Hand-over from the customer visit: small toy quadcopter

The customer sells toys online only, under its own brand. It wants a small quadcopter for beginners and older children: no camera, no payload, cheap, 100,000 a year. It goes out by parcel post, and most returns today are for broken rotors or craft that arrive dead.

What they need:
- Ready to fly, with rotors fitted and turning freely, it fits a carton space of 210 x 210 mm and 55 mm high.
- No more than 75 g in the air.
- At least 5 minutes of hover per charge, and full thrust of at least 1.5 times the weight.
- It charges from a 5 V USB-A port within 2 hours. People will plug it in straight from a frosty doorstep.
- It flies with the brand's existing 2.4 GHz handset.
- The pilot can tell nose from tail in a dim room.
- Electric-toy rules apply: the battery can be reached only with a tool.
- A buyer can change a broken rotor at home with ordinary tools.
- Guards will be sold later. Each is held by a 3 mm upright pin that enters the body just outboard of a rotor's axis.

Rough handling to allow for:
- a 30 N hand on top of the standing craft, on/off control included
- a 20 N landing on one foot
- a 10 N sideways knock on a rotor's hub
- a 15 N pull on the charging lead
- a 5 N finger on the open battery cover

Use is indoors or in still air.

Our maker is a toy factory with its own toolroom, moulding, printing, packing and assembly lines. It buys electronics, batteries, small motors, wire goods, fasteners, springs, textiles, and turned, stamped and cut parts from regular suppliers.

The designer's answer:

Heights are from the floor; "along" is the distance from the centre along an arm.

**What the brief means in forces**

I plan for 65 g in the air, a weight of 0.64 N, so each rotor hovers at 0.16 N. I size for 0.3 N of full thrust per rotor on a fresh cell. The rough handling is far larger than any flight load, so it sets the structure.

**Decisions**

1. **Rotors as large as the carton sensibly allows.** Four rotors 88.6 mm across stand 97 mm apart. They sweep 97 + 88.6 = 185.6 mm each way, which leaves 12 mm of carton space on every side and 8.4 mm between discs. Ideal hover power rises as diameter falls. A 55 mm rotor would need 88.6/55 = 1.6 times the power and cut an estimated 5 minutes to about 3.

2. **Brushed coreless motors, geared 3.2 to 1.** Brushless motors would each need a three-phase driver, which a cheap toy can't carry. The bought motor is 7 x 20 mm, 0.7 ohm. At a loaded cell's 3.2 V it stalls at 2.9 mN·m and 4.6 A, or 0.63 mN·m per ampere. I estimate 1.7 mN·m per rotor in hover.
   - Direct drive takes 1.7/0.63 = 2.7 A, and 2.7² x 0.7 = 5 W of heat in a 3.5 g motor.
   - Through 10 and 32 teeth at 90% efficiency the motor gives 1.7/(3.2 x 0.9) = 0.59 mN·m, at 0.94 A and 0.6 W.

   This is 18% over the motor's 0.5 mN·m rating, and 27% over at 70 g with guards, so hover overloads it. Before release it has to give way to a motor rated for at least 0.64 mN·m, or the craft has to get lighter. The heat in hover is then to be tested at full weight, and full throttle is for bursts.

3. **The motor hangs inside the leg.** A motor on top of the arm would add its 20 mm to the height, and the craft would still need legs. In a hollow leg it uses height that is there anyway, and the whole craft is 49 mm tall. The can is pressed into a socket of the upper shell. Ledges in the leg, 0.4 mm below it, keep it from dropping out.

4. **A rotor shaft that carries no drive torque.** The propeller sits on two flats of the gear's long hub, so torque goes from gear to propeller directly. A 1.46 mm hardened 420 stainless pin runs in two flanged bronze bushes. Its head carries the lift into the lower bush, with 0.3 mm of end play. The 10 N knock acts 17.2 mm above the middle of the upper bush:
   - shaft: 172 N·mm over 0.306 mm³ is 562 MPa, well inside hardened 420
   - upper bush seat: 10 x 23.4/6 = 39 N on 2.5 x 2 mm, or 7.8 MPa in ABS
   - gear hub at the shaft's tip: 91 N·mm over 3.96 mm³, or 23 MPa in acetal

5. **Propellers that are cheap to lose.** They are polypropylene, with blades 0.8 mm thick at most, held by one 1.4 mm screw in a recess of the hub. A press fit would save the screw but make the buyer pull on a thin shaft. There are two hands, each moulded in black for the nose and red for the tail. Arm lamps, blue in front and red behind, do the same job in the dark through windows in the arms' undersides.

6. **Two ABS half shells that close into tubes.** An open frame with a lid is simpler, but its arms are open channels and twist easily. Here each arm is a tube with walls of about 1 mm, screwed at 33 and 52 mm along. A 20 N landing on a foot 62.3 mm along puts 20 x 22.3 = 446 N·mm on the arm at 40 mm along, where it is about 12 mm wide and 12.5 mm high. If the halves act as one oval tube with a 1 mm wall (94 mm³), that is about 5 MPa. The seam, the lamp window and the screw counterbores raise it, so this needs a test.

7. **The cell stays in to charge.** Taking it out would need a screwdriver each time. A 380 mAh lithium pouch lies in the belly, with 1 mm below it to swell into and a soft pad in that gap. A charger on the board gives 0.37 A. It reads the cell's thermistor and waits outside 3 to 45 °C, which covers the frosty doorstep. The door has a hinge, a spring latch and one screw.

8. **The socket doesn't hang on its solder alone.** Notched ribs of the upper shell hold its base flange against push and pull. A saddle of the lower shell supports its mouth.

9. **One button, in the middle.** It clicks a 3.5 N switch after 0.6 mm. After 0.8 mm its four feet land on the board beside the board's screws. I estimate that this happens near 30 N, so below that the switch and board carry the press.

10. **One 36 x 36 x 0.8 mm board.** It holds controller, 2.4 GHz radio, gyro, charger and four motor switches. Four stalled motors could ask for 4 x 4.6 = 18.4 A; cell and plug bear 19 and 20 A for ten seconds. The cell sags under this load and gives about 16 A, for which the board's copper is laid. The controller stops all motors when one draws over 2.5 A for 0.2 s.

11. **A lid on each gear well.** Hair can reach gears that run in an open well. A lid with a 0.8 mm plate is glued to the well's rim, and a shallow plug centres it. Its hole leaves 0.4 mm round the propeller's hub. A fine hair can still pass there or wind round the hub, so this is to be tested. The rim stays 0.6 mm clear of a guard's pin.

**Wires**

Each arm has two 0.6 mm pairs, one for the motor and one for the lamp. Slits in the upper shell's ribs grip them, and they end on pads on the board's underside, which faces the open side during assembly. The motor's pair runs down beside its socket and turns up in the foot. No wire crosses a moving joint. The cell's plug and socket lie beside the cell and lift out with it.

**How each piece is made**

- Upper shell: ABS, injection moulded. Every opening faces up or down, so the tool needs no slides.
- Lower shell: ABS, moulded, with three slides for two hinge holes and the latch window.
- Battery door: ABS, moulded in one piece with its latch.
- Button: polycarbonate, moulded, so that the charging lamp shines through.
- Well lids: ABS, moulded without slides, four to a craft.
- Propellers: polypropylene, one tool per hand, each run in both colours.
- Gear in acetal and pinion in PA6, both moulded: 400,000 of each a year rule out cutting.
- Rotor shaft: headed from wire, knurled, hardened and ground.
- Cell pad: die-cut from self-adhesive foam.
- Flight board: four-layer FR4, with parts placed and reflowed.
- Bought: motors, bushes, cell, connectors, switch, lamps, hinge pin, charging lead, and 17 screws of one size, 1.4 x 5.

**Assembly, upper shell first**

1. Press in the eight bushes.
2. Press pinions onto motors, and motors into sockets.
3. Lay each gear into mesh, then press its shaft up through the bushes into the gear. Glue a lid to each well's rim.
4. Drop in the button and screw in the board.
5. Push in lamps and wires; solder the wires.
6. Pass the board's pigtail through the lower shell's roof, close the shells and drive eight screws.
7. Plug in the cell outside the bay and lay it in. Fit the padded door, drive its screw and press in the hinge pin.
8. Check each motor's direction, then fit the propellers.

A propeller or a cell changes with one screw. A motor means opening the shells and soldering. A gear can't be changed under its glued lid.

**Check against the brief**

| Target | Verdict |
|---|---|
| 210 x 210 x 55 mm | Met without guards: 185.6 x 185.6 x 49 mm; with them to be worked out |
| 75 g | Not shown: by estimate 63 g of parts and 2 g of wire, solder and board components make 65 g, or 70 g with 5 g allowed for guards; to be weighed with the stronger motors and larger cell |
| 5 min hover | Missed with guards: 4.9 x (65/70)^1.5 = 4.4 min. Missed by estimate without them too: 80% of 380 mAh at 4 x 0.94 = 3.76 A is 4.9 min, before lamps and board take their share |
| Thrust 1.5 times weight | Missed with guards: 1.53 x 65/70 = 1.42. Without them to be tested: an estimated 26 g per rotor on a loaded cell, less 4.5% lost on the arms, gives 4 x 26 x 0.955/65 = 1.53 |
| 5 V USB-A, 2 h | To be tested: 380/370 is about 1 h, plus the slow end of the charge and, from a frosty doorstep, the wait until the cell reaches 3 °C |
| Existing handset | Radio band met; pairing to be tested |
| Nose from tail | To be tested: the lamps shine downward, so from above the pilot has the blade colours and the glow on the floor |
| Battery only with a tool | Met: door screw. The other electric-toy rules, such as heating with a blocked rotor, are to be tested |
| Rotors safe for children | Missed: the blades are bare |
| Rotor change | Met: one screw, with a small cross-head screwdriver |
| Guard pin, 3 mm | Met: 3.2 mm hole, 8.7 mm outboard of each rotor's axis |
| 30 N hand, 20 N landing | To be tested, the switch included |
| 10 N knock | To be tested: shaft, bush seat and gear hub have margin; the propeller isn't worked out |
| 15 N lead pull | To be tested |
| 5 N on the open door | To be tested: the plate sees 17 MPa at its vents; hinge and stop aren't worked out |
| Cheap | Not costed |
| Arrives whole and working by post | Not shown: packing that keeps loads off rotors and button is to be worked out and drop-tested. Switched off, the craft draws 2 µA, or 18 mAh a year |

**What I accept:** the gears run dry. Brushes wear.

**What must change**

- The rotors are bare until the guards are sold, and can hurt a child's fingers or eyes. A light ring guard must come fitted round each rotor from the first sale. Still to be worked out are a ring that keeps fingers out and stays off the blades in a knock, and its hold against lifting and turning on a single pin. The customer has to agree to sell it with the craft.
- The guards' 5 g cost too much thrust and hover time, and even without them hover is too short and overloads the motors. Stronger motors and a larger cell have to carry the craft, or far more than 5 g has to come off it.

The model that follows doesn't have the guards yet, and can't be released without them.

design.py (build123d, millimetres) builds the pieces and their assembly, and ends with product, the parts list, where each made piece names the folder of its shop programs. Its other words: bodies: what moves as one, the first standing still; joins: how the copies of a body hold; joints: a tree, each at 0 in the pose drawn; after: joints that move first; holds_by: the pair that keeps a setting, or hand, or load; loose: taken away before the rest moves; lifted: off the floor for this move; stops: copies that meet at the end of a range; couples: gears, screws, belts and cables; followers: pushed along until they touch; cables: drawn only; order: each copy with the way it comes from, and how far; show: about six seconds of the product at work; comes_out: pulls right out; beside: lies by the product; limbs: a latch, tab or flap that bends as part of its piece; yearly: how many are made in a year; spec: the ratings, loads, sizes and flows of such a product; lead: screwed in along its way; drives: what moves each axis; balances: it walks, flies, swims or balances. Part 1 of 2:

FILE: design.py
"""Geared toy quadcopter. The nose points to -y. On an arm, x runs along it from the centre and y across it."""
import functools
import math

from build123d import *


# Layout
SPACING = 97  # between neighbouring rotors
ROTOR_AT = SPACING / math.sqrt(2)
ARM_ANGLES = (-45, -135, 135, 45)  # front left, front right, rear right, rear left
BLADE_ANGLES = (91, -26, 105, 45)
SEAM = 27  # where the shells meet
WALL, HUMP_WALL = 1, 1.05  # the upper skin is thinnest at the waist, where it keeps 0.9
FLOOR = 1.2  # of gear wells and feet
DRAFT = 1
FINE_DRAFT = 0.6  # ribs, bosses and bores
SEAM_DRAFT = 3
RIB = 0.9  # at its tip

# Skin of half an arm, from the waist to the tip. Each section runs from the ridge to the rim:
# ridge along, rim along, rim across, top, bottom, fullness above, fullness below
SKIN = [
    (0, 16, 16, 39.5, 18, 0.35, 0.5),
    (8, 19.7, 12.6, 38.4, 18, 0.4, 0.5),
    (17, 25, 10, 36.3, 18, 0.5, 0.55),
    (28, 32.5, 8, 34.5, 19, 0.6, 0.6),
    (40, 42, 6.1, 33, 20.5, 0.63, 0.63),
    (50, 50.5, 5.1, 32, 21.5, 0.66, 0.66),
    (56.5, 56.5, 5.5, 31.8, 22, 0.68, 0.68),
    (62, 62, 7.2, 31.8, 22, 0.7, 0.7),
    (67.5, 68.5, 8.3, 31.9, 22, 0.72, 0.72),
    (72.5, 75, 7.3, 32, 22.3, 0.72, 0.72),
    (76, 79.9, 4.3, 32, 22.6, 0.72, 0.72),
    (77.3, 81.7, 0, 32, 22.7, 0.72, 0.72),
]

# Gear stage
MODULE = 0.3
PRESSURE_ANGLE = 20
PINION_TEETH, GEAR_TEETH = 10, 32
RATIO = GEAR_TEETH / PINION_TEETH
SHIFT = 0.35  # plus on the pinion, minus on the gear
BACKLASH, DEDENDUM = 0.08, 1.35  # the mesh runs with its centres 0.1 nearer or further; mm, modules
MOTOR_AT = ROTOR_AT - MODULE * (PINION_TEETH + GEAR_TEETH) / 2
PINION_WIDTH, PINION_BORE = 4, 0.95  # pressed on until the ram lands on the end of the motor's shaft
GEAR_WIDTH, GEAR_BOSS = 2, 0.4
TOOTH_LEAD = 0.4  # the teeth are pointed at the ends that meet first
SPIGOT_D, SPIGOT_FLATS, FLATS_Z, SPIGOT_TOP = 3.5, 2.8, 38, 43

# Coreless motor 7 x 20, ordered with 0.6 mm leads cut to their way, 68 long
MOTOR_D, MOTOR_L, MOTOR_NOSE = 7, 20, 2.5
MOTOR_SHAFT_D, MOTOR_SHAFT_OUT = 1, 5
MOTOR_LEADS = 1.4  # each side of its axis
MOTOR_Z = 28.4  # its front face, against the deck
PINION_Z = MOTOR_Z + MOTOR_SHAFT_OUT - PINION_WIDTH
MOTOR_PRESS, MOTOR_CRUSH, LEDGE_PLAY = 0.04, 0.1, 0.4  # into its socket's end; into the ribs, fading out toward the mouth; above the ledges of its leg

# Rotor shaft and its bushes
BUSH_BORE, BUSH_D, BUSH_L, BUSH_FLANGE_D, BUSH_FLANGE = 1.5, 2.5, 2, 3.2, 0.4
SHAFT_D, SHAFT_L, SHAFT_HEAD_D, SHAFT_HEAD = 1.46, 16, 2.6, 0.6
GEAR_BORE = 1.4
END_PLAY = 0.3  # left when the shaft's tip meets the floor of the gear's bore
PRESS = 0.015  # light, so that the ABS bears it for good; gear and shaft head trap the bushes by their flanges

# Pod
DECK_Z = MOTOR_Z + FLOOR  # floor of the gear well
WELL_END, WELL_NOSE_R, WELL_NOSE_AT = 74.1, 4.5, 63.6
HORN_AT, HORN_ACROSS, HORN_R = 69.2, 4.1, 2.4  # the rounded corners at which the well is widest
COLLAR_TOP = 35.3
LID_T, LID_PLUG, LID_HOLE = 0.8, 0.6, 6.3  # the lid's plate on the rim, its plug in the well, and its hole round the propeller's hub
PINION_HOLE = 4.4
SOCKET_L, TUBE_L = 10, 8  # motor socket and bearing tube
SOCKET_D, CRUSH_RIB, CRUSH_DRAFT = 9.2, 1, 0.5
TUBE_Z = DECK_Z - TUBE_L
GEAR_Z = DECK_Z + BUSH_FLANGE
SHAFT_Z = TUBE_Z - BUSH_FLANGE - END_PLAY
GUARD_AT, GUARD_D = 77.3, 3.2
GUARD_MOUTH = (31.35, 32.15)  # the hole flares between these heights, clear of the well's rim

# Vents in the arms' flanks
VENT_AT, VENT_PITCH, VENT_W, VENT_Z = 29.7, 2, 1, 30.2
VENT_ACROSS = (6.3, 6.1, 5.9, 5.7)

# Leg: height, centre along, half length, half width
LEG_TOP, LEG_KNEE, LEG_FOOT = (26, 61.7, 7.3, 6.3), (18, 61.9, 6.7, 6.05), (0, 62.3, 4.5, 4.3)  # the knee clears the motor's socket by 0.4
FIN_TOP, FIN_FOOT = (26, 69.4, 4), (2.5, 68.3, 1.9)  # height, centre along, radius
FOOT_R = 2.2
SLOT_W, SLOT_LOW, SLOT_HIGH, SLOT_ANGLE, SLOT_SHUT = 2.4, 7, 20.5, 112, 5.2
LEDGE_ANGLE, LEDGE_R = 50, 2.6

# Screws 1.4 x 5 and their bosses
SCREW_D, SCREW_L, SCREW_PITCH, SCREW_HEAD_D, SCREW_HEAD = 1.4, 5, 0.63, 2.7, 1.15
PILOT_D, CLEAR_D, COUNTERBORE_D = 1.1, 1.6, 3.1
BOSS_D, BOSS_PLAY, BOSS_IN = 3.2, 0.3, 0.8
SCREWS_AT, PILOTS_L, BOARD_PILOT_L = (33, 52), (6.6, 4.8), 5.8  # the pilots core their bosses up to the skin
BOSS_Z = SEAM - BOSS_IN
SCREW_Z = BOSS_Z - WALL

# Arm lamps, LED 3 mm
LAMP_AT, LAMP_D, LAMP_FLANGE_D, LAMP_FLANGE, LAMP_L, LAMP_LEGS, LAMP_PITCH = 42, 3, 3.8, 1, 5.2, 4, 2.54
CRADLE_W, CRADLE_PLAY = 5, 0.1
CRADLE_REAR, CRADLE_FRONT = LAMP_AT - WALL / 2 - CRADLE_PLAY, LAMP_AT + LAMP_FLANGE + WALL / 2 + CRADLE_PLAY
FORK_Z, FORK_GRIP = 25.9, 0.08  # the upper shell's fork holds the lamp while the shells close
WINDOW_AT, WINDOW_L, WINDOW_W = 46.8, 3.6, 2.6

# Flight board
BOARD_W, BOARD_T, BOARD_R, BOARD_Z = 36, 0.8, 3, 29
BOARD_TOP = BOARD_Z + BOARD_T
BOARD_SCREWS_AT = 14.2  # one on the line of each arm
WIRE_PADS_AT, WIRE_PADS_L, WIRE_PADS = 19.6, 2.8, (0.95, 2.85)  # on the underside, which faces the soldering iron once the board is screwed in
PLUG_PITCH, PLUG_PIN, PLUG_HOLE = 2, 0.7, 0.9  # connectors, 2.0 mm pitch
PIGTAIL_PADS, PIGTAIL_HOLE = [(15.6, 0), (12.4, 0)], 1.5  # plus and minus
SENSOR_PAD, SENSOR_HOLE = (10, 2), 0.7  # the lead of the cell's thermistor
SWITCH_W, SWITCH_BODY, SWITCH_H, SWITCH_PLUNGER, SWITCH_TRAVEL = 6, 3.5, 5, 3.5, 0.6  # its travel to the click

# Wires, and the combs of the upper shell that grip them in pairs
WIRE_D, SLIT_W, SLIT_ACROSS, COMB_AT = 0.6, 1.1, 3.1, 27.5
WIRE_Z = BOARD_Z - WIRE_D / 2
LAST_SLIT = (BOSS_D + SLIT_W) / 2 + 0.05  # between the outer boss and a rib
CHANNEL_AT = 56.8  # two ribs lead the motor's pair down the inboard side of its socket
MOTOR_SIDES = (1, -1, 1, -1)  # the side of each arm that the motor's pair takes; the lamp's takes the other
AERIAL_D, AERIAL_PAD, AERIAL_FORK, AERIAL_ACROSS, AERIAL_Z = 1.1, (6.2, -16.2), (-2, -20), 6.2, 27.9

# Button
BUTTON_D, BUTTON_TOP, BUTTON_CROWN, BUTTON_PLAY = 12, 40.2, 0.4, 0.3
BUTTON_FLANGE_D, BUTTON_STEM_D, SKIRT_Z = 13.6, 2.6, 34.2
BEZEL_D, BEZEL_TOP, BEZEL_UNDER, BEZEL_SKIRT = 15, 38.6, 37.2, 50  # the surround, at its top
BUTTON_LIFT = 0.3  # free play under the shell, so that the button never holds the switch down
BUTTON_STROKE = SWITCH_TRAVEL + 0.2  # past the click, plunger and board give until its four feet land beside the board's screws
EAR_W, EAR_TOP, EAR_PLAY = 1.4, 35.2, 0.35
FLANGE_TOP = BEZEL_UNDER - BUTTON_LIFT
FLANGE_Z = FLANGE_TOP - WALL

# Charging socket and lead
PORT_W, PORT_H, PORT_FRONT, PORT_MOUTH = 11.6, 6.8, 16, 21.4
PORT_Z = BOARD_TOP + PORT_H / 2
PORT_PINS_Y, ANCHOR_AT, ANCHOR_D, ANCHOR_HOLE = 11.2, (4.6, 16.5), 1, 1.2  # two contacts and two soldered anchor legs
PORT_BASE_W, PORT_BASE_L, PORT_BASE_Y, PORT_BASE_H = 14.4, 3.6, 16.2, 1  # its base flange lies in two notched ribs of the upper shell
SADDLE_W, SADDLE_Y, PORT_PLAY = 10.8, 20.5, 0.1  # the lower shell bears it under its mouth
NOSE_W, NOSE_H, NOSE_L = 7, 3.4, 4.5
GRIP_W, GRIP_H, GRIP_L, LEAD_D = 12.2, 6.4, 25.5, 3.4
USB_AT = (90, 70, 4)
USB_GRIP, USB_SHELL = (16, 28, 8), (12, 12, 4.5)  # USB type A

# Belly, door and cell
BELLY_W, BELLY_L, BELLY_R, BELLY_Z = 35, 41, 3, 12
ROOF_Z = 22.5
DOOR_T, DOOR_PLAY, GUSSET_L = 1.5, 0.25, 6.5
DOOR_TOP = BELLY_Z + DOOR_T
ROOT_W, ROOT_L, ROOT_T = 28, 4, 0.8  # the door is thicker where it meets its open stop, under the cell's protection board and short of its pouch
HINGE_Y, HINGE_Z, HINGE_D, HINGE_L, HINGE_BORE = -19.6, 11, 1.5, 20, 1.7  # the pin sits in the door's knuckle and turns freely in the lugs
KNURL_D, KNURL_L, KNURL_TEETH = 1.58, 6, 10  # rolled on the middle of the pin; it passes a lug and bites into the knuckle
KNUCKLE_R, NOTCH_W, NOTCH_TOP, FLAP_W = 1.8, 14.4, 16, 7.4
KNUCKLE_L = NOTCH_W - 0.4 - 2 * DOOR_PLAY
LUG_R, LUG_FRONT, LUG_TIP_W, STOP_L = 2, -21.9, 1.6, 3.2  # the stop face ends so far from the hinge
DOOR_SCREW_AT, DOOR_PILOT_L = (-13.2, 16.2), 8.5  # a toy's cell is reached only with a tool
DOOR_OPEN = 130
LATCH_W, LATCH_T, LATCH_Y, LATCH_BACK, LATCH_BEND, LATCH_GAP, LATCH_TIP = 10, 1.3, 14.7, 19.2, 19.6, 1, 10.8
TAB_W, TAB_STROKE = 14, 1.1  # the tab's ears meet the door before the latch is overbent
BARB, BARB_W, BARB_Z, BARB_H, BARB_PLAY, LATCH_TURN = 0.8, 6, 13.9, 2, 0.45, 7.5
LATCH_TOP = LATCH_BEND + LATCH_GAP / 2 + LATCH_T
DOOR_VENT_X, DOOR_VENT_PITCH, DOOR_VENT_L, DOOR_VENT_W = 12.5, 4, 4.5, 1.4
CELL_W, CELL_L, CELL_T, CELL_Y = 20, 31.5, 8, -1.3  # its protection board lies at the front end
CELL_PLAY, CELL_END_PLAY = 0.5, 0.2
SIDE_RIBS_Y, SIDE_RIBS_Z = 12, 18.4
CELL_Z = ROOF_Z - CELL_T
PAD_W, PAD_L, PAD_T, PAD_R = 14, 20, 1.5, 2  # soft polyurethane, squeezed by a third; the cell may swell into it

# The board's pigtail and the cell's lead meet in a plug and socket that lie beside the cell and lift out of the bay with it
CELL_PORT_AT = (13.9, 13.4, 18)  # the socket's rear face
CELL_PORT_W, CELL_PORT_T, CELL_PORT_L, CELL_PLUG_L, CELL_POLES = 8.4, 4, 9, 8, 3
CELL_PLUG_Y = CELL_PORT_AT[1] - CELL_PORT_L - CELL_PLUG_L
CELL_WIRE_D, CELL_WIRE_BEND = 1.3, 3.9  # 22 AWG
POCKET_Z, POCKET_FRONT, POCKET_PLAY, PIGTAIL_SLOT = 16, -9, 0.3, 2.7

# Propeller
PROP_R, BLADE_Z, BLADE_T, CAMBER_R = 44.3, 46, 0.8, 20
ROOT_PITCH, WASHOUT, TWIST_IN = 14.5, 2.5, 5  # degrees, degrees, mm
BLADE_NOSE, BLADE_TAIL, BLADE_EDGE = 1.8, 2.7, 0.25  # over these lengths the section runs out to its thin edges
NOSE_TRIM, TAIL_TRIM = 0.05, 0.2  # the outline cuts both edges short, which leaves lands for the mould to part on
LEAD_Y, KINK, ROOT_X, SHOULDER_X, TIP_Y = 4.5, (11.5, -9.2), 3.6, 37.5, -4
TIP_CURVE = ((SHOULDER_X, LEAD_Y), (PROP_R - 2.5, LEAD_Y), (PROP_R - 0.5, 0.5), (PROP_R, TIP_Y))
HUB_D, HUB_Z, HUB_TOP, RECESS_D = 5.7, 32.6, 49, 3.2
HUB_BLEND = 0.9  # into the blades
HUB_PLAY = 0.06
HUB_SEAT = SPIGOT_TOP + WALL

BASE = (Align.CENTER, Align.CENTER, Align.MIN)
HANG = (Align.CENTER, Align.CENTER, Align.MAX)
BLOCK = 170  # a square that holds a whole shell


def lean(height, angle=DRAFT):
    return abs(height) * math.tan(math.radians(angle))


def turned(*profile):
    """A solid of revolution about z from (radius, height) corners."""
    with BuildPart() as solid:
        with BuildSketch(Plane.XZ):
            Polygon(*profile, align=None)
        revolve(axis=Axis.Z)
    return solid.part


def peg(d, tip, root, draft=FINE_DRAFT):
    """A drafted round of diameter d at height tip, thicker toward height root."""
    return turned((0, tip), (d / 2, tip), (d / 2 + lean(root - tip, draft), root), (0, root))


def bore(d, mouth, end, lead_in=0.2):
    """A parallel hole from height mouth to height end, with a lead-in."""
    inward = math.copysign(lead_in, end - mouth)
    return turned((0, mouth), (d / 2 + lead_in, mouth), (d / 2, mouth + inward), (d / 2, end), (0, end))


def pilot(mouth, length):
    """The drafted hole in which a screw forms its thread, with a lead-in."""
    return turned((0, mouth), (PILOT_D / 2 + 0.2, mouth), (PILOT_D / 2, mouth + 0.2), (PILOT_D / 2 - lean(length, FINE_DRAFT), mouth + length), (0, mouth + length))


def tapered(sketch, root, tip, draft=FINE_DRAFT):
    """The sketch at height root, drawn with draft to height tip."""
    face = sketch.face() if sketch.face().normal_at().Z * (tip - root) > 0 else -sketch.face()
    return Solid.extrude_taper(Pos(0, 0, root) * face, (0, 0, tip - root), draft)


def rib(x, y, length, width, root, tip, draft=FINE_DRAFT):
    """A drafted block that measures length by width at its tip."""
    more = 2 * lean(root - tip, draft)
    with BuildSketch() as outline:
        with Locations((x, y)):
            Rectangle(length + more, width + more)
    return tapered(outline.sketch, root, tip, draft)


def rounded(x, y, length, width, radius):
    with BuildSketch() as outline:
        with Locations((x, y)):
            RectangleRounded(length, width, radius)
    return outline.sketch


def on_arm(angle, along, across, z=0):
    """A point of the arm at that angle, in the product's frame."""
    return tuple(Vector(along, across, z).rotate(Axis.Z, angle))


def arms():
    return Locations(*[Rot(0, 0, angle) for angle in ARM_ANGLES])


@functools.cache
def skin(side, wall=0):
    """The X-shaped body above (side 1) or below (side -1) the seam; with wall, the room inside it."""
    second, last = SKIN[1], SKIN[-2]
    rows = [(second[0], second[2], second[1], *second[3:]), *SKIN, (last[0], last[1], -last[2], *last[3:])]
    fine = []
    for four in zip(rows, rows[1:], rows[2:], rows[3:]):
        fine += [four[1], [(9 * (b + c) - a - d) / 16 for a, b, c, d in zip(*four)]]
    fine.append(SKIN[-1])
    up, crown = Vector(0, 0, side), 3 if side > 0 else 4
    sections = []
    for k, row in enumerate(fine):
        before, after = fine[max(k - 1, 0)], fine[min(k + 1, len(fine) - 1)]
        at_end = k in (0, len(fine) - 1)
        out = (Vector(row[1], row[2]) if at_end else Vector(before[2] - after[2], after[1] - before[1])).normalized()
        fall = (after[crown] - before[crown]) / (after[0] - before[0])
        ridge, rim, full = Vector(row[0], 0, row[crown]), Vector(row[1], row[2], SEAM), row[crown + 2]
        span, height = Vector(row[1] - row[0], row[2]), abs(row[crown] - SEAM)
        slope = math.atan2(height, span.dot(out))
        shoulder = span * full - out * wall * math.tan(slope / 2)
        rise = height * full - wall * math.tan(math.pi / 4 - slope / 2)
        ridge, rim = ridge - up * wall, rim - out * wall
        sections.append(Wire([Edge.make_bezier(ridge, ridge + shoulder + Vector(0, 0, fall * shoulder.X), rim + up * rise - out * lean(rise, SEAM_DRAFT), rim)]))
    flank = Shell.make_loft(sections).face()
    faces = [face.rotate(Axis.Z, angle) for face in (flank, flank.mirror(Plane.XZ)) for angle in ARM_ANGLES]
    rim = [min(face.edges(), key=lambda edge: abs((edge @ 0.5).Z - SEAM)) for face in faces]
    return Solid(Shell([*faces, Face(Wire(rim))])).fix()


def well_outline(more=0):
    """The well round gear and pinion: a round nose, flanks that flare to two horns, and a flat arc outboard."""
    nose, horn = Vector(WELL_NOSE_AT, 0), Vector(HORN_AT, HORN_ACROSS)
    flank = (horn - nose).normalized().rotate(Axis.Z, math.degrees(math.acos((WELL_NOSE_R - HORN_R) / (horn - nose).length)))
    rise = WELL_END - HORN_R - HORN_AT
    outward = (horn - Vector(WELL_END - HORN_R - (rise ** 2 + HORN_ACROSS ** 2) / (2 * rise), 0)).normalized()
    left = [nose + flank * (WELL_NOSE_R + more), *[horn + way * (HORN_R + more) for way in (flank, (flank + outward).normalized(), outward)]]
    right = [Vector(corner.X, -corner.Y) for corner in left]
    with BuildSketch() as well:
        with BuildLine():
            ThreePointArc(right[3], (WELL_END + more, 0), left[3])
            ThreePointArc(*left[:0:-1])
            Line(left[1], left[0])
            ThreePointArc(left[0], (WELL_NOSE_AT - WELL_NOSE_R - more, 0), right[0])
            Line(right[0], right[1])
            ThreePointArc(*right[1:])
        make_face()
    return well.sketch


def slit(width, top, mouth):
    """A drafted slit along x with a flared mouth, into which wires or a lamp are pushed from below."""
    wide = width / 2 + lean(top - mouth, FINE_DRAFT)
    half = [(width / 2, top), (wide, mouth + 0.4), (wide + 0.2, mouth)]
    with BuildPart() as gap:
        with BuildSketch(Plane.YZ):
            Polygon(*half, *[(-y, z) for y, z in reversed(half)], align=None)
        extrude(amount=RIB, both=True)
    return gap.part


def combs():
    """Ribs across an upper arm that grip the wires and hold the lamp by its flange."""
    with BuildPart() as ribs:
        for x in (COMB_AT, CRADLE_REAR, CRADLE_FRONT):
            add(rib(x, 0, RIB, 20, COLLAR_TOP, SEAM))
            with Locations((x, SLIT_ACROSS), (x, -SLIT_ACROSS)):
                add(slit(SLIT_W, BOARD_Z, SEAM), mode=Mode.SUBTRACT)
        add(rib(CRADLE_FRONT, 0, RIB, CRADLE_W - 0.2, COLLAR_TOP, FORK_Z))
        with Locations((CRADLE_FRONT, 0)):
            add(slit(LAMP_D - FORK_GRIP, SEAM, FORK_Z), mode=Mode.SUBTRACT)
        for x, across in ((CRADLE_REAR, LAMP_D + 2 * CRADLE_PLAY), (CRADLE_FRONT, LAMP_D - FORK_GRIP)):
            with Locations((x, 0, SEAM)):
                Cylinder(across / 2, 2 * RIB, rotation=(0, 90, 0), mode=Mode.SUBTRACT)
        for side in (1, -1):
            add(rib(SCREWS_AT[1], side * (LAST_SLIT + SLIT_W / 2 + 2), RIB, 4, COLLAR_TOP, SEAM + 0.3))
            add(rib(CHANNEL_AT + 0.75, side * (SLIT_W + RIB + 0.2) / 2, 1.5, RIB, COLLAR_TOP, MOTOR_Z - SOCKET_L + 0.5))
    return ribs.part


def cradle():
    """Two ribs of a lower arm that close the lamp's seat."""
    with BuildPart() as ribs:
        add(rib(CRADLE_REAR, 0, RIB, CRADLE_W, SEAM - 8, SEAM))
        with Locations((CRADLE_REAR, 0, SEAM)):
            Cylinder(LAMP_D / 2 + CRADLE_PLAY, 2 * RIB, rotation=(0, 90, 0), mode=Mode.SUBTRACT)
        add(rib(CRADLE_FRONT, 0, RIB, CRADLE_W, SEAM - 8, SEAM - LAMP_D / 2 - CRADLE_PLAY))
    return ribs.part


def port_cheeks():
    """Two ribs beside the charging socket; their notches take its lift, push and pull by the base flange."""
    with BuildPart() as cheeks:
        for side in (1, -1):
            add(rib(side * (PORT_W + RIB + 0.3) / 2, PORT_BASE_Y + 1.5, RIB + 0.3, PORT_BASE_L + 5.2, BEZEL_TOP, BOARD_TOP))
        add(rib(0, PORT_BASE_Y, PORT_BASE_W + 2, PORT_BASE_L + 2 * PORT_PLAY, BOARD_Z, BOARD_TOP + PORT_BASE_H + PORT_PLAY / 2), mode=Mode.SUBTRACT)
    return cheeks.part


def aerial_fork():
    """It holds the wire aerial inside the nose."""
    with BuildPart() as fork:
        add(rib(0, -0.45, RIB, 4, BEZEL_TOP, SEAM))
        add(slit(SLIT_W, AERIAL_Z + AERIAL_D / 2, SEAM), mode=Mode.SUBTRACT)
    return fork.part


def board_screws():
    return [on_arm(arm, BOARD_SCREWS_AT, 0)[:2] for arm in ARM_ANGLES]


def tip_boss(side):
    """The filled end of the pod, round the guard's hole."""
    return tapered(rounded(GUARD_AT + 3, 0, 11.2, 5.4, 2.6), SEAM + side * 6, SEAM)


def motor_seat():
    """A drafted bore whose four crush ribs grip the can."""
    mouth = MOTOR_Z - SOCKET_L
    with BuildPart() as hole:
        add(peg(MOTOR_D - MOTOR_PRESS, MOTOR_Z, mouth, 0.85))
        with PolarLocations(MOTOR_D / 2, 4, 45):
            add(rib(0, 0, 0.9, CRUSH_RIB, MOTOR_Z, mouth), mode=Mode.SUBTRACT)
        add(peg(MOTOR_D - MOTOR_CRUSH, MOTOR_Z, mouth, CRUSH_DRAFT))
        add(peg(MOTOR_D, mouth + 0.3, mouth, 45))
    return hole.part


@functools.cache
def upper_openings():
    """Gear wells, holes, vents and the socket's notch, all open from above."""
    with BuildPart() as arm:
        add(tapered(well_outline(0.1), COLLAR_TOP + 1, DECK_Z, DRAFT))
        with Locations((MOTOR_AT, 0)):
            add(bore(PINION_HOLE, DECK_Z, MOTOR_Z))
        with Locations((ROTOR_AT, 0)):
            add(bore(BUSH_D - PRESS, DECK_Z, DECK_Z - BUSH_L - 0.2, 0.15))
        with Locations((GUARD_AT, 0)):
            add(peg(GUARD_D, SEAM, COLLAR_TOP))
            add(peg(GUARD_D, *GUARD_MOUTH, 30))
        for k, across in enumerate(VENT_ACROSS):
            for side in (1, -1):
                add(tapered(rounded(VENT_AT + k * VENT_PITCH, side * (across + 2), VENT_W + 0.1, 4, 0.5), VENT_Z + 4, VENT_Z))
    with BuildPart() as openings:
        with arms():
            add(arm.part)
        add(peg(BEZEL_D, BEZEL_TOP, BUTTON_TOP, DRAFT))
        add(rib(0, PORT_FRONT + 5.9, PORT_W + 0.3, 12, BEZEL_TOP, BOARD_Z))
        add(rib(0, (PORT_FRONT + PORT_MOUTH) / 2, PORT_W + 0.2, PORT_MOUTH - PORT_FRONT + 0.15, BOARD_Z, SEAM + 1))
    return openings.part


@functools.cache
def upper_outside():
    with BuildPart() as collar:
        add(tapered(well_outline(WALL + 0.15), SEAM + 1, COLLAR_TOP, DRAFT))
    with BuildPart() as bezel:
        add(peg(BEZEL_D, BEZEL_TOP, BEZEL_TOP - 3, BEZEL_SKIRT))
        fillet(bezel.edges().sort_by(Axis.Z)[-1], 2)
    with BuildPart() as outside:
        add(skin(1))
        add(bezel.part)
        with arms():
            add(collar.part)
        add(upper_openings(), mode=Mode.SUBTRACT)
    return outside.part


@functools.cache
def upper_room():
    """All that is hollow under the upper shell: it leaves decks, sockets, bosses and ribs standing."""
    socket_z = MOTOR_Z - SOCKET_L
    with BuildPart() as arm:
        add(rib(WELL_NOSE_AT + 6.2, 0, 24, 20, COLLAR_TOP, MOTOR_Z))  # deck
        with Locations((MOTOR_AT, 0)):
            add(peg(SOCKET_D, socket_z, MOTOR_Z, DRAFT))
        with Locations((ROTOR_AT, 0)):
            add(peg(BUSH_D + 2 * RIB + 0.1, TUBE_Z, MOTOR_Z, DRAFT))
        add(rib(ROTOR_AT - 2, 0, 2, 3.2, MOTOR_Z, TUBE_Z))  # web between socket and tube
        add(tip_boss(1))
        add(combs())
        with Locations((MOTOR_AT, 0)):
            add(motor_seat(), mode=Mode.SUBTRACT)
        with Locations((ROTOR_AT, 0)):
            add(bore(BUSH_D - PRESS, TUBE_Z, TUBE_Z + BUSH_L + 0.2, 0.15), mode=Mode.SUBTRACT)
            add(peg(BUSH_BORE + 0.4, DECK_Z - BUSH_L - 0.2, TUBE_Z, DRAFT), mode=Mode.SUBTRACT)
        for x, length in zip(SCREWS_AT, PILOTS_L):
            with Locations((x, 0)):
                add(peg(BOSS_D, BOSS_Z, COLLAR_TOP))
                add(pilot(BOSS_Z, length), mode=Mode.SUBTRACT)
    with BuildPart() as room:
        add(skin(1, HUMP_WALL))
        add(peg(BUTTON_FLANGE_D + 0.4, BEZEL_UNDER, BEZEL_UNDER - 4, DRAFT))
        add(peg(BUTTON_D + BUTTON_PLAY, BEZEL_TOP, BEZEL_UNDER, DRAFT))
        with Locations((0, 0, SEAM)):
            Box(BLOCK, BLOCK, 30, align=HANG)
        with arms():
            add(arm.part, mode=Mode.SUBTRACT)
        with Locations(*board_screws()):
            add(peg(BOSS_D, BOARD_TOP, BEZEL_TOP), mode=Mode.SUBTRACT)
            add(pilot(BOARD_TOP, BOARD_PILOT_L))
        add(port_cheeks(), mode=Mode.SUBTRACT)
        with Locations(AERIAL_FORK):
            add(aerial_fork(), mode=Mode.SUBTRACT)
        with Locations(Rot(0, 0, ARM_ANGLES[1]) * Pos(COMB_AT, AERIAL_ACROSS)):
            add(slit(SLIT_W, AERIAL_Z + AERIAL_D / 2, SEAM))
    return room.part


def make_upper_shell():
    with BuildPart() as shell:
        add(upper_outside())
        with Locations((0, 0, SEAM)):
            Box(BLOCK - 2, BLOCK - 2, SOCKET_L, align=HANG)  # stock for the sockets and bosses that pass the seam
        add(upper_room(), mode=Mode.SUBTRACT)
    return shell.part


def make_well_lid():
    """It keeps hair out of the gears: a plate for the well's rim, with a shallow plug that centres it."""
    with BuildPart() as lid:
        add(tapered(well_outline(WALL - 0.1), 0, LID_T, DRAFT))
        add(tapered(well_outline(-0.05), 0, -LID_PLUG, DRAFT))
        with Locations((ROTOR_AT, 0)):
            add(peg(LID_HOLE, -LID_PLUG, LID_T), mode=Mode.SUBTRACT)
    return lid.part


def leg(wall=0):
    """A leg with its outboard fin; with wall, the room in it."""
    with BuildPart() as cup:
        for z, x, length, width in (LEG_FOOT, LEG_KNEE, LEG_TOP):
            with BuildSketch(Plane.XY.offset(z or FLOOR * bool(wall))):
                with Locations((x, 0)):
                    Ellipse(length - wall, width - wall)
        loft()
        fillet(cup.edges().sort_by(Axis.Z)[0], FOOT_R - wall)
        for z, x, radius in ((FIN_FOOT[0] + wall, *FIN_FOOT[1:]), (FIN_TOP[0] - 0.2, *FIN_TOP[1:])):
            with BuildSketch(Plane.XY.offset(z)):
                SlotCenterPoint(((MOTOR_AT + x) / 2, 0), (x, 0), 2 * (radius - wall))
        loft(ruled=True)
    return cup.part


def leg_slots(outer):
    """The slots in a leg's sides: their outer part is drawn downward, their inner part upward."""
    way, end = (-1, SLOT_HIGH) if outer else (1, SLOT_LOW)
    radius, run = SLOT_W / 2, 19
    centre = end + way * radius
    with BuildPart() as slots:
        for side in (1, -1):
            out = Vector(1, 0, 0).rotate(Axis.Z, side * SLOT_ANGLE)
            with BuildSketch(Plane(Vector(MOTOR_AT, 0, 0) + out * SLOT_SHUT, x_dir=Vector(0, 0, 1).cross(out), z_dir=out)):
                with BuildLine():
                    wide = radius + lean(run, FINE_DRAFT)
                    ThreePointArc((-radius, centre), (0, end), (radius, centre))
                    Polyline((radius, centre), (wide, centre + way * run), (-wide, centre + way * run), (-radius, centre))
                make_face()
            extrude(amount=-way * 2)
    return slots.part


def belly(top):
    more = 2 * lean(top - BELLY_Z)
    return tapered(rounded(0, 0, BELLY_W + more, BELLY_L + more, BELLY_R + more / 2), top, BELLY_Z, DRAFT)


def hinge_lug():
    """One of the door's two lugs; the open door lands flat on its stop face."""
    def on_door(along):
        return tuple(Vector(HINGE_Y, HINGE_Z) + Vector(along, BELLY_Z - HINGE_Z).rotate(Axis.Z, -DOOR_OPEN))[:2]

    heel, tip = on_door(math.sqrt(LUG_R ** 2 - (BELLY_Z - HINGE_Z) ** 2)), on_door(STOP_L)
    with BuildPart() as lug:
        with BuildSketch(Plane.YZ):
            with BuildLine():
                rear = (HINGE_Y + LUG_R, HINGE_Z)
                RadiusArc(rear, heel, LUG_R)
                Polyline(heel, tip, (LUG_FRONT + 0.4, tip[1]), (LUG_FRONT, tip[1] + 1), (LUG_FRONT - 0.2, SEAM - 1), (rear[0] + 0.2, SEAM - 1), rear)
            make_face()
        extrude(amount=HINGE_L)
        add(rib((NOTCH_W + HINGE_L) / 4, HINGE_Y, (HINGE_L - NOTCH_W) / 2, 10, SEAM, tip[1] - 0.5), mode=Mode.INTERSECT)
        with BuildSketch(Plane.XZ):  # it narrows to its tip
            Polygon((NOTCH_W / 2 + LUG_TIP_W, tip[1] - 0.1), (HINGE_L / 2 + 0.3, tip[1] - 0.1), (HINGE_L / 2 + 0.3, HINGE_Z - 0.6), align=None)
        extrude(amount=BELLY_L, mode=Mode.SUBTRACT)
    return lug.part


def plug_pocket():
    """A fin beside the cell and two notched ribs, between which plug and socket can't part."""
    x, rear, _ = CELL_PORT_AT
    fin, ends = CELL_W / 2 + CELL_PLAY, (CELL_PLUG_Y - POCKET_PLAY - RIB / 2, rear + POCKET_PLAY + RIB / 2)
    with BuildPart() as pocket:
        add(rib(fin + RIB / 2, (POCKET_FRONT + ends[1]) / 2, RIB, ends[1] - POCKET_FRONT, ROOF_Z, POCKET_Z))
        for y in ends:
            add(rib(fin + 4, y, 8, RIB, ROOF_Z, POCKET_Z))
            add(rib(x, y, PIGTAIL_SLOT + 0.05, 2 * RIB, POCKET_Z, ROOF_Z), mode=Mode.SUBTRACT)
    return pocket.part


@functools.cache
def lower_openings():
    """Cell bay, counterbores, lamp windows and holes, all open from below."""
    inside_w, inside_l = BELLY_W - 2 * WALL, BELLY_L - 2 * WALL
    with BuildPart() as bay:
        add(tapered(rounded(0, 0, inside_w, inside_l, BELLY_R - WALL), BELLY_Z, ROOF_Z))
        add(rib(0, -BELLY_L / 2, NOTCH_W, 4, BELLY_Z, NOTCH_TOP))
        for end, tip in ((1, DOOR_TOP), (-1, CELL_Z)):  # ribs round the cell; the door shuts against the rear ones
            add(rib(-(CELL_W / 2 + CELL_PLAY + 4), end * SIDE_RIBS_Y, 8, RIB, ROOF_Z, SIDE_RIBS_Z), mode=Mode.SUBTRACT)
            for side in (1, -1):
                add(rib(side * (NOTCH_W + HINGE_L) / 4, CELL_Y + end * (CELL_L / 2 + CELL_END_PLAY + 2.5), RIB, 5, ROOF_Z, tip), mode=Mode.SUBTRACT)
        add(plug_pocket(), mode=Mode.SUBTRACT)
        way_l = CELL_PORT_W + 1  # the pigtail's socket comes through the roof here, and its loop lies in the slot behind
        add(rib(CELL_PORT_AT[0], CELL_PLUG_Y + 0.5 + way_l / 2, CELL_PORT_T + 0.5, way_l, ROOF_Z, ROOF_Z + WALL))
        add(rib(CELL_PORT_AT[0], inside_l / 4 - 0.2, PIGTAIL_SLOT, inside_l / 2 - 0.4, ROOF_Z, ROOF_Z + WALL))
        with Locations(DOOR_SCREW_AT):
            add(peg(BOSS_D, DOOR_TOP, ROOF_Z), mode=Mode.SUBTRACT)
            add(rib(-2.5, 0, 3, RIB, ROOF_Z, CELL_Z), mode=Mode.SUBTRACT)
            add(pilot(DOOR_TOP, DOOR_PILOT_L))
        add([hinge_lug(), hinge_lug().mirror(Plane.YZ)], mode=Mode.SUBTRACT)
    with BuildPart() as arm:
        with Locations(*[(x, 0) for x in SCREWS_AT]):
            add(peg(COUNTERBORE_D, SCREW_Z, BELLY_Z + 5))
            add(peg(CLEAR_D, BOSS_Z, SCREW_Z))
        add(tapered(rounded(WINDOW_AT, 0, WINDOW_L, WINDOW_W, 1.2), SEAM - 8, SEAM - 3.5))
        with Locations((GUARD_AT, 0)):
            add(peg(GUARD_D, SEAM, SEAM - 7))
        add(leg_slots(outer=True))
    with BuildPart() as openings:
        add(bay.part)
        with arms():
            add(arm.part)
    return openings.part


def hinge_hole(side):
    """The running hole in a lug, with a lead-in."""
    with BuildPart() as hole:
        with Locations(Plane((0, HINGE_Y, HINGE_Z), z_dir=(side, 0, 0))):
            add(bore(HINGE_BORE, HINGE_L / 2 + 0.05, NOTCH_W / 2 - 0.5, 0.14))
    return hole.part


def latch_window():
    """In the belly's rear wall."""
    height = BARB_H + BARB_PLAY + 0.2
    with BuildPart() as window:
        with Locations(Plane((0, 0, BARB_Z - BARB_PLAY + height / 2), x_dir=(1, 0, 0), z_dir=(0, 1, 0))):
            add(rib(0, 0, BARB_W + 0.6, height, BLOCK / 2, BELLY_L / 2 - WALL - 0.3))
    return window.part


@functools.cache
def lower_outside():
    with BuildPart() as outside:
        add(skin(-1))
        add(belly(SEAM - 1))
        add([hinge_lug(), hinge_lug().mirror(Plane.YZ)])
        with arms():
            add(leg())
        add(lower_openings(), mode=Mode.SUBTRACT)
    return outside.part


@functools.cache
def lower_room():
    """All that is hollow above the lower shell: it leaves the bay's roof, bosses and ribs standing."""
    with BuildPart() as cup:
        add(leg(WALL))
        add(leg_slots(outer=False))
        with Locations((MOTOR_AT, 0)):
            with Locations(Rot(0, 0, LEDGE_ANGLE), Rot(0, 0, -LEDGE_ANGLE)):  # ledges under the motor
                add(rib(LEDGE_R + 1.25, 0, 2.5, RIB, 0, MOTOR_Z - MOTOR_L - LEDGE_PLAY), mode=Mode.SUBTRACT)
    with BuildPart() as arm:
        with Locations(*[(x, 0) for x in SCREWS_AT]):
            add(peg(BOSS_D + BOSS_PLAY + 1.8, SEAM, BELLY_Z + 5))
            add(bore(BOSS_D + BOSS_PLAY, SEAM, BOSS_Z), mode=Mode.SUBTRACT)
        add(tip_boss(-1))
        add(cradle())
    with BuildPart() as room:
        add(skin(-1, WALL))
        add(belly(ROOF_Z + WALL), mode=Mode.SUBTRACT)
        with arms():
            add(cup.part)
            add(arm.part, mode=Mode.SUBTRACT)
        with Locations((0, 0, SEAM)):
            Box(BLOCK, BLOCK, 20, align=BASE)
        add(rib(0, SADDLE_Y, SADDLE_W, RIB, ROOF_Z, BOARD_TOP - PORT_PLAY), mode=Mode.SUBTRACT)
    return room.part


def make_lower_shell():
    with BuildPart() as shell:
        add(lower_outside())
        with Locations((0, SADDLE_Y, SEAM)):
            Box(SADDLE_W + 1, RIB + 0.5, BOARD_TOP - SEAM, align=BASE)  # stock for the saddle, which passes the seam
        add(lower_room(), mode=Mode.SUBTRACT)
        add([hinge_hole(1), hinge_hole(-1), latch_window()], mode=Mode.SUBTRACT)
    return shell.part


def latch_loop():
    """The room inside the door's U-shaped spring."""
    near = LATCH_Y + LATCH_T + lean(LATCH_BEND - DOOR_TOP, FINE_DRAFT)
    with BuildPart() as loop:
        with BuildSketch(Plane.YZ):
            with BuildLine():
                Polyline((near, LATCH_BEND), (LATCH_Y + LATCH_T, DOOR_TOP), (LATCH_BACK - LATCH_T, DOOR_TOP), (near + LATCH_GAP, LATCH_BEND))
                TangentArc((near + LATCH_GAP, LATCH_BEND), (near, LATCH_BEND), tangent=(0, 1))
            make_face()
        extrude(amount=LATCH_W / 2 + 1, both=True)
    return loop.part


def knuckle_bore(side):
    """Half of the pin's seat, with a lead-in."""
    with BuildPart() as hole:
        with Locations(Plane((0, HINGE_Y, HINGE_Z), z_dir=(side, 0, 0))):
            add(bore(HINGE_D - PRESS, KNUCKLE_L / 2, 0, 0.25))
    return hole.part


def door_blank():
    """The door before its hinge bore."""
    width, length = BELLY_W - 2 * (WALL + DOOR_PLAY), BELLY_L - 2 * (WALL + DOOR_PLAY)
    front = LATCH_Y + lean(LATCH_BEND - DOOR_TOP, FINE_DRAFT)
    back = front + 2 * LATCH_T + LATCH_GAP
    with BuildPart() as latch:
        with BuildSketch(Plane.YZ):
            with BuildLine():
                Polyline((front, LATCH_BEND), (LATCH_Y, DOOR_TOP), (LATCH_BACK, DOOR_TOP), (back, LATCH_BEND))
                TangentArc((back, LATCH_BEND), (front, LATCH_BEND), tangent=(0, 1))
            make_face()
        extrude(amount=LATCH_W, both=True)
        add(rib(0, LATCH_Y, LATCH_W - 0.2, 12, DOOR_TOP, LATCH_TOP + 1), mode=Mode.INTERSECT)
        with BuildSketch(Plane.YZ):  # barb
            root, tip = LATCH_BACK - 0.45, LATCH_BACK + BARB
            Polygon((root, BARB_Z), (tip, BARB_Z), (tip, BARB_Z + 0.3), (root, BARB_Z + BARB_H), align=None)
        extrude(amount=BARB_W / 2, both=True)
        add(latch_loop(), mode=Mode.SUBTRACT)
        add(rib(0, LATCH_BACK - LATCH_T / 2, TAB_W, LATCH_T - 0.05, DOOR_TOP, LATCH_TIP))  # for the fingernail
    with BuildPart() as door:
        with BuildSketch(Plane.XY.offset(BELLY_Z)):
            RectangleRounded(width, length, BELLY_R - WALL - DOOR_PLAY)
            with Locations((0, HINGE_Y)):  # clear of the lugs
                Rectangle(HINGE_L + 0.4 + 2 * DOOR_PLAY, 2 * (LUG_R + 0.3), mode=Mode.SUBTRACT)
            with Locations((0, LATCH_Y + LATCH_T + 2)):
                Rectangle(LATCH_W + 2, 4, mode=Mode.SUBTRACT)
            with Locations((0, LATCH_BACK - LATCH_T - TAB_STROKE + 2)):
                Rectangle(TAB_W + 2, 4, mode=Mode.SUBTRACT)
            with GridLocations(2 * DOOR_VENT_X, DOOR_VENT_PITCH, 2, 6):
                SlotOverall(DOOR_VENT_L, DOOR_VENT_W, mode=Mode.SUBTRACT)
            with Locations(DOOR_SCREW_AT):
                Circle(CLEAR_D / 2 + 0.1, mode=Mode.SUBTRACT)
        extrude(amount=DOOR_T)
        with BuildSketch(Plane.YZ):
            with BuildLine():
                ThreePointArc((HINGE_Y - KNUCKLE_R, HINGE_Z), (HINGE_Y, HINGE_Z - KNUCKLE_R), (HINGE_Y + KNUCKLE_R, HINGE_Z))
                Polyline((HINGE_Y + KNUCKLE_R, HINGE_Z), (HINGE_Y + GUSSET_L, BELLY_Z), (HINGE_Y + GUSSET_L, DOOR_TOP), (HINGE_Y - KNUCKLE_R - 0.05, DOOR_TOP), (HINGE_Y - KNUCKLE_R, HINGE_Z))
            make_face()
        extrude(amount=KNUCKLE_L / 2, both=True)
        add(rib(0, -BELLY_L / 2 + WALL / 2, FLAP_W, WALL, DOOR_TOP, NOTCH_TOP - 0.4))
        add(rib(0, HINGE_Y + LUG_R + 0.4 + ROOT_L / 2, ROOT_W, ROOT_L, DOOR_TOP, DOOR_TOP + ROOT_T))
        add(rib(0, HINGE_Y + ROOT_L / 2, KNUCKLE_L - 0.2, ROOT_L, DOOR_TOP, DOOR_TOP + ROOT_T))
        add(latch.part)
    return door.part


def make_battery_door():
    with BuildPart() as door:
        add(door_blank())
        add([knuckle_bore(1), knuckle_bore(-1)], mode=Mode.SUBTRACT)
    return door.part


def make_cell_pad():
    with BuildPart() as pad:
        extrude(rounded(0, 0, PAD_W, PAD_L, PAD_R), PAD_T)
    return pad.part


def button_hollow():
    """Under the button's crown, round its stem."""
    with BuildPart() as hollow:
        add(peg(BUTTON_D - 2.2, BUTTON_TOP - BUTTON_CROWN - WALL, FLANGE_Z, DRAFT))
        add(peg(BUTTON_FLANGE_D - 2.2, FLANGE_Z, SKIRT_Z, DRAFT))
        add(peg(BUTTON_STEM_D, BOARD_TOP + SWITCH_H, BUTTON_TOP, DRAFT), mode=Mode.SUBTRACT)
    return hollow.part


def button_crown():
    edge = BUTTON_TOP - BUTTON_CROWN
    with BuildPart() as crown:
        with BuildSketch(Plane.XZ):
            with BuildLine():
                Polyline((0, BUTTON_TOP), (0, SKIRT_Z), (BUTTON_FLANGE_D / 2 + 0.05, SKIRT_Z), (BUTTON_FLANGE_D / 2, FLANGE_TOP), (BUTTON_D / 2, FLANGE_TOP), (BUTTON_D / 2 - 0.05, edge))
                TangentArc((0, BUTTON_TOP), (BUTTON_D / 2 - 0.05, edge), tangent=(1, 0))
            make_face()
        revolve(axis=Axis.Z)
        fillet(crown.edges().filter_by(GeomType.CIRCLE).filter_by_position(Axis.Z, edge - 0.01, edge + 0.01), 0.5)
    return crown.part


def button_ear():
    """An arm of the button, whose foot slides on a boss of the board and lands beside its screw."""
    inner = BOSS_D / 2 + EAR_PLAY
    with BuildSketch() as foot:
        with Locations((BOARD_SCREWS_AT, 0)):
            Circle(inner + WALL + 0.1)
            Circle(inner, mode=Mode.SUBTRACT)
        with Locations((BOARD_SCREWS_AT - 0.5, 0)):
            Rectangle(2 * BOSS_D, 2 * BOSS_D, align=(Align.MIN, Align.CENTER), mode=Mode.SUBTRACT)
    start, end = BUTTON_D / 2, BOARD_SCREWS_AT - inner - WALL / 2
    with BuildPart() as ear:
        with BuildSketch(Plane.XZ):
            Polygon((start, SKIRT_Z), (end, SKIRT_Z), (end, EAR_TOP), (start + 1, FLANGE_TOP - 0.2), (start, FLANGE_TOP - 0.2), align=None)
        extrude(amount=EAR_W / 2, both=True)
        add(tapered(foot.sketch, SKIRT_Z, EAR_TOP))
        add(tapered(foot.sketch, SKIRT_Z, BOARD_TOP + BUTTON_STROKE))
    return ear.part


def make_button():
    with BuildPart() as button:
        add(button_crown())
        with arms():
            add(button_ear())
        add(button_hollow(), mode=Mode.SUBTRACT)
        add(peg(BUTTON_STEM_D, BOARD_TOP + SWITCH_H, BUTTON_TOP - 0.5, DRAFT))
    return button.part


def teeth(count, shift, addendum=1.0, full=1.0):
    """An involute wheel with one tooth on +x; full under 1 gives the low, narrow teeth of a pointed end."""
    alpha, pitch_r = math.radians(PRESSURE_ANGLE), MODULE * count / 2
    base_r, tip_r, root_r = pitch_r * math.cos(alpha), pitch_r + MODULE * (addendum + shift), pitch_r - MODULE * (DEDENDUM - shift)
    thick = MODULE * (math.pi / 2 + 2 * shift * math.tan(alpha)) - BACKLASH / 2

    def flank(r, centre, side):
        roll = math.acos(min(base_r / r, 1))
        angle = centre + side * full * (thick / (2 * pitch_r) + math.tan(alpha) - alpha - math.tan(roll) + roll)
        r = root_r + (r - root_r) * full
        return r * math.cos(angle), r * math.sin(angle)

    radii, step = (root_r, pitch_r, tip_r), 2 * math.pi / count
    with BuildSketch() as wheel:
        with BuildLine():
            for k in range(count):
                ThreePointArc(*[flank(r, k * step, -1) for r in radii])
                Line(flank(tip_r, k * step, -1), flank(tip_r, k * step, 1))
                ThreePointArc(*[flank(r, k * step, 1) for r in reversed(radii)])
                Line(flank(root_r, k * step, 1), flank(root_r, (k + 1) * step, -1))
        make_face()
    return wheel.sketch


def make_pinion():
    with BuildPart() as pinion:
        extrude(teeth(PINION_TEETH, SHIFT, 0.9), PINION_WIDTH - TOOTH_LEAD, dir=(0, 0, 1))
        loft([Pos(0, 0, z) * teeth(PINION_TEETH, SHIFT, 0.9, full) for z, full in ((PINION_WIDTH - TOOTH_LEAD, 1), (PINION_WIDTH, 0.3))], ruled=True)
        add(bore(PINION_BORE, 0, PINION_WIDTH), mode=Mode.SUBTRACT)
    return pinion.part


def spigot(play=0.0):
    """The gear's long hub with its two driving flats, which keep the torque off the screw; with play, its socket in the propeller."""
    with BuildPart() as hub:
        add(peg(SPIGOT_D - 0.2 + play, SPIGOT_TOP, GEAR_Z + GEAR_BOSS + GEAR_WIDTH))
        for side in (1, -1):
            add(rib(0, side * (SPIGOT_FLATS + play + 0.1 + 2) / 2, 6, 2, SPIGOT_TOP, FLATS_Z + 5 * play), mode=Mode.SUBTRACT)
    return hub.part


def gear_bores():
    """The blind seat of the rotor shaft from below, and the pilot of the propeller's screw from above."""
    return bore(GEAR_BORE, GEAR_Z, SHAFT_Z + SHAFT_L), bore(PILOT_D, SPIGOT_TOP, HUB_SEAT - SCREW_L - 0.7)


def make_spur_gear():
    with BuildPart() as gear:
        add(spigot())
        chamfer(gear.faces().sort_by(Axis.Z)[-1].edges(), 0.2)
        under = GEAR_Z + GEAR_BOSS
        extrude(Pos(0, 0, under + TOOTH_LEAD) * teeth(GEAR_TEETH, -SHIFT), GEAR_WIDTH - TOOTH_LEAD, dir=(0, 0, 1))
        loft([Pos(0, 0, z) * teeth(GEAR_TEETH, -SHIFT, full=full) for z, full in ((under, 0.3), (under + TOOTH_LEAD, 1))], ruled=True)
        add(peg(BUSH_FLANGE_D, GEAR_Z, GEAR_Z + GEAR_BOSS, 10))  # runs on the upper bush
        add(list(gear_bores()), mode=Mode.SUBTRACT)
    return gear.part


def make_rotor_shaft():
    with BuildPart() as shaft:  # knurled where the gear grips it, with crests ground to pass the bushes
        Cylinder(SHAFT_D / 2, SHAFT_L, align=BASE)
        chamfer(shaft.edges().sort_by(Axis.Z)[-1], 0.2)
        Cylinder(SHAFT_HEAD_D / 2, SHAFT_HEAD, align=HANG)
        fillet(shaft.edges().sort_by(Axis.Z)[0], 0.2)
    return shaft.part


def blade_middle(hand, x, y):
    """The height of the blades' cambered, twisted middle. hand 1 turns anticlockwise."""
    pitch = hand * math.tan(math.radians(ROOT_PITCH * math.tanh(x / TWIST_IN) - WASHOUT * x / PROP_R))
    return BLADE_Z + pitch * y - y ** 2 / (2 * CAMBER_R)

def aerofoil(chord, share):
    """A blade's thickness at that share of its chord: an elliptic nose and a tapering tail."""
    nose, tail = max(1 - share * chord / BLADE_NOSE, 0), max(1 - (1 - share) * chord / BLADE_TAIL, 0)
    return BLADE_EDGE + (BLADE_T - BLADE_EDGE) * math.sqrt(1 - nose ** 2) * (1 - tail ** 2)


def blades(hand):
    """Both blades, lofted through their aerofoil sections; across the hub, nose and tail change sides."""
    tip = Edge.make_bezier(*TIP_CURVE)
    lead = [Vector(SHOULDER_X * k / 15, LEAD_Y) for k in range(15)] + [tip @ (k / 7) for k in range(7)] + [tip @ 0.95]
    lead = [(point.X * (1 + NOSE_TRIM / PROP_R), point.Y + NOSE_TRIM) for point in lead]
    shares = [(1 - math.cos(math.radians(step))) / 2 for step in range(0, 181, 12)]
    with BuildPart() as both:
        for x, nose in sorted({(end * x, y) for x, y in lead for end in (1, -1)}):
            tail = TAIL_TRIM - TIP_Y + (TIP_Y - KINK[1]) * (PROP_R - abs(x)) / (PROP_R - KINK[0])
            ahead = (1 + math.tanh(hand * x / TWIST_IN)) / 2  # 1 where the nose points to +y
            edge, chord = tail + (nose - tail) * ahead, nose + tail
            section = [(edge - chord * u, ahead * aerofoil(chord, u) + (1 - ahead) * aerofoil(chord, 1 - u)) for u in shares]
            with BuildSketch(Plane.YZ.offset(x)):
                with BuildLine():
                    top, under = [Edge.make_spline([(y, blade_middle(hand, x, y) + side * t / 2) for y, t in section], parameters=shares) for side in (1, -1)]
                    add([top, under])
                    Line(top @ 0, under @ 0)
                    Line(top @ 1, under @ 1)
                make_face()
        loft()
    return both.part


def hub_bores():
    """The socket for the gear from below, and the screw's recess from above."""
    with BuildPart() as socket:
        add(spigot(HUB_PLAY))
        add(turned((0, HUB_Z), (SPIGOT_D / 2 + 0.3, HUB_Z), (SPIGOT_D / 2 - 0.2, HUB_Z + 0.5), (0, HUB_Z + 0.5)))
    with BuildPart() as recess:
        add(peg(RECESS_D - 0.1, HUB_SEAT, HUB_TOP))
        add(peg(CLEAR_D, SPIGOT_TOP, HUB_SEAT))
    return socket.part, recess.part


def propeller(hand):
    with BuildPart() as hub:
        add(turned((0, HUB_Z), (HUB_D / 2 - lean(BLADE_Z - HUB_Z, FINE_DRAFT), HUB_Z), (HUB_D / 2, BLADE_Z - 0.1), (HUB_D / 2 - 0.25, HUB_TOP), (0, HUB_TOP)))
        fillet(hub.edges().sort_by(Axis.Z)[-1], 0.3)
        with BuildSketch(Plane.XZ):  # blend
            with BuildLine():
                inner, top = HUB_D / 2 - 0.15, BLADE_Z + BLADE_T / 2 + HUB_BLEND
                Polyline((inner, top), (inner, BLADE_Z - 0.2), (inner + HUB_BLEND, BLADE_Z - 0.2))
                SagittaArc((inner + HUB_BLEND, BLADE_Z - 0.2), (inner, top), 0.15)
            make_face()
        revolve(axis=Axis.Z)
    with BuildPart() as prop:
        with BuildSketch(Plane.XY.offset(HUB_Z)) as plan:
            with BuildLine():
                for end in (1, -1):
                    corners = [(end * x, end * hand * y) for x, y in ((PROP_R, TIP_Y), KINK, (ROOT_X, -LEAD_Y), (-SHOULDER_X, -LEAD_Y))]
                    Polyline(*corners)
                    Bezier(*[(end * x, end * hand * y) for x, y in TIP_CURVE])
            make_face()
            fillet(plan.vertices().filter_by(lambda v: abs(abs(v.X) - SHOULDER_X) > 1), 1)
        extrude(amount=HUB_TOP - HUB_Z, dir=(0, 0, 1))
        add(blades(hand), mode=Mode.INTERSECT)
        add(hub.part)
        add(list(hub_bores()), mode=Mode.SUBTRACT)
    return prop.part


def make_anticlockwise_propeller():
    return propeller(1)


def make_clockwise_propeller():
    return propeller(-1)


def make_flight_board():
    with BuildPart() as board:
        with BuildSketch():
            RectangleRounded(BOARD_W, BOARD_W, BOARD_R)
            for places, d in ((board_screws(), CLEAR_D), (PIGTAIL_PADS, PIGTAIL_HOLE), ([SENSOR_PAD], SENSOR_HOLE)):
                with Locations(*places):
                    Circle(d / 2, mode=Mode.SUBTRACT)
            for (x, y), d in (((PLUG_PITCH / 2, PORT_PINS_Y), PLUG_HOLE), (ANCHOR_AT, ANCHOR_HOLE)):
                with Locations((x, y), (-x, y)):
                    Circle(d / 2, mode=Mode.SUBTRACT)
        extrude(amount=BOARD_T)
    return board.part


# Bought parts


def make_motor_can():
    with BuildPart() as can:
        Cylinder(MOTOR_D / 2, MOTOR_L, align=HANG)
        fillet(can.edges().sort_by(Axis.Z)[-1], 0.4)
        Cylinder(MOTOR_NOSE / 2, 0.5, align=BASE)
        with Locations((0, 0, -MOTOR_L)):
            Cylinder(MOTOR_D / 2 - 0.5, 0.8, mode=Mode.SUBTRACT)  # the rear cap lies inside the rim
        with Locations((0, 0, 0.5)):
            Cylinder(MOTOR_SHAFT_D / 2 + 0.03, MOTOR_L - 1.5, align=HANG, mode=Mode.SUBTRACT)
    return can.part


def make_motor_shaft():
    with BuildPart() as shaft:
        with Locations((0, 0, MOTOR_SHAFT_OUT)):
            Cylinder(MOTOR_SHAFT_D / 2, MOTOR_SHAFT_OUT + MOTOR_L - 3, align=HANG)
        chamfer(shaft.edges().sort_by(Axis.Z)[-1], 0.1)
    return shaft.part


def make_bush():
    with BuildPart() as bush:
        Cylinder(BUSH_D / 2, BUSH_L, align=HANG)
        chamfer(bush.edges().sort_by(Axis.Z)[0], 0.15)
        Cylinder(BUSH_FLANGE_D / 2, BUSH_FLANGE, align=BASE)
        add(bore(BUSH_BORE, BUSH_FLANGE, -BUSH_L, 0.1), mode=Mode.SUBTRACT)
    return bush.part


def make_screw():
    with BuildPart() as screw:
        add(turned((0, -SCREW_L), (0.15, -SCREW_L), (SCREW_D / 2, 1.1 - SCREW_L), (SCREW_D / 2, 0), (SCREW_HEAD_D / 2, 0), (SCREW_HEAD_D / 2, SCREW_HEAD), (0, SCREW_HEAD)))
        fillet(screw.edges().sort_by(Axis.Z)[-1], 0.5)
        with Locations((0, 0, SCREW_HEAD)):  # cross recess
            Box(1.5, 0.35, 1.4, mode=Mode.SUBTRACT)
            Box(0.35, 1.5, 1.4, mode=Mode.SUBTRACT)
    return screw.part


def make_hinge_pin():
    with BuildPart() as pin:  # pressed in until the ram lands on the lug
        Cylinder(HINGE_D / 2, HINGE_L, align=BASE)
        chamfer(pin.edges().filter_by(GeomType.CIRCLE), 0.15)
        with BuildSketch(Plane.XY.offset(HINGE_L / 2)):
            with PolarLocations(KNURL_D / 2 - 0.1, KNURL_TEETH):
                RegularPolygon(0.1, 4)
        extrude(amount=KNURL_L / 2, both=True)
    return pin.part


def make_lamp():
    with BuildPart() as lamp:
        Cylinder(LAMP_D / 2, LAMP_L - LAMP_D / 2, align=BASE)
        with Locations((0, 0, LAMP_L - LAMP_D / 2)):
            Sphere(LAMP_D / 2)
        Cylinder(LAMP_FLANGE_D / 2, LAMP_FLANGE, align=BASE)
        with GridLocations(1, LAMP_PITCH, 1, 2):
            Box(0.45, 0.45, LAMP_LEGS, align=HANG)
    return lamp.part


def make_switch_body():
    with BuildPart() as body:
        Box(SWITCH_W, SWITCH_W, SWITCH_BODY, align=BASE)
        with GridLocations(7.4, 4.5, 2, 2):
            Box(1.6, 0.7, 0.3, align=BASE)
        with Locations((0, 0, SWITCH_BODY)):
            Cylinder(SWITCH_PLUNGER / 2 + 0.05, 0.8 + SWITCH_TRAVEL, align=HANG, mode=Mode.SUBTRACT)
    return body.part


def make_switch_plunger():
    with BuildPart() as plunger:
        with Locations((0, 0, SWITCH_H)):
            Cylinder(SWITCH_PLUNGER / 2, SWITCH_H - SWITCH_BODY + 0.8, align=HANG)
        chamfer(plunger.edges().sort_by(Axis.Z)[-1], 0.15)
    return plunger.part


def plug_nose(width, height, length, play=0.0, poles=2):
    """The keyed nose of a plug, pointing to -z; with play, its socket."""
    w, h = width / 2 + play, height / 2 + play
    with BuildPart() as nose:
        with BuildSketch():
            Polygon((-w, -h), (w, -h), (w, h - 0.8), (w - 0.8, h), (0.8 - w, h), (-w, h - 0.8), align=None)
        extrude(amount=-length - play)
        if not play:
            chamfer(nose.faces().sort_by(Axis.Z)[0].edges(), 0.3)
        with Locations((0, 0, -length - play)):
            with GridLocations(PLUG_PITCH, 1, poles, 1):
                Cylinder(0.5, length - 1 + 0.3 * (not play), align=BASE, mode=Mode.SUBTRACT)  # contact pins
    return nose.part
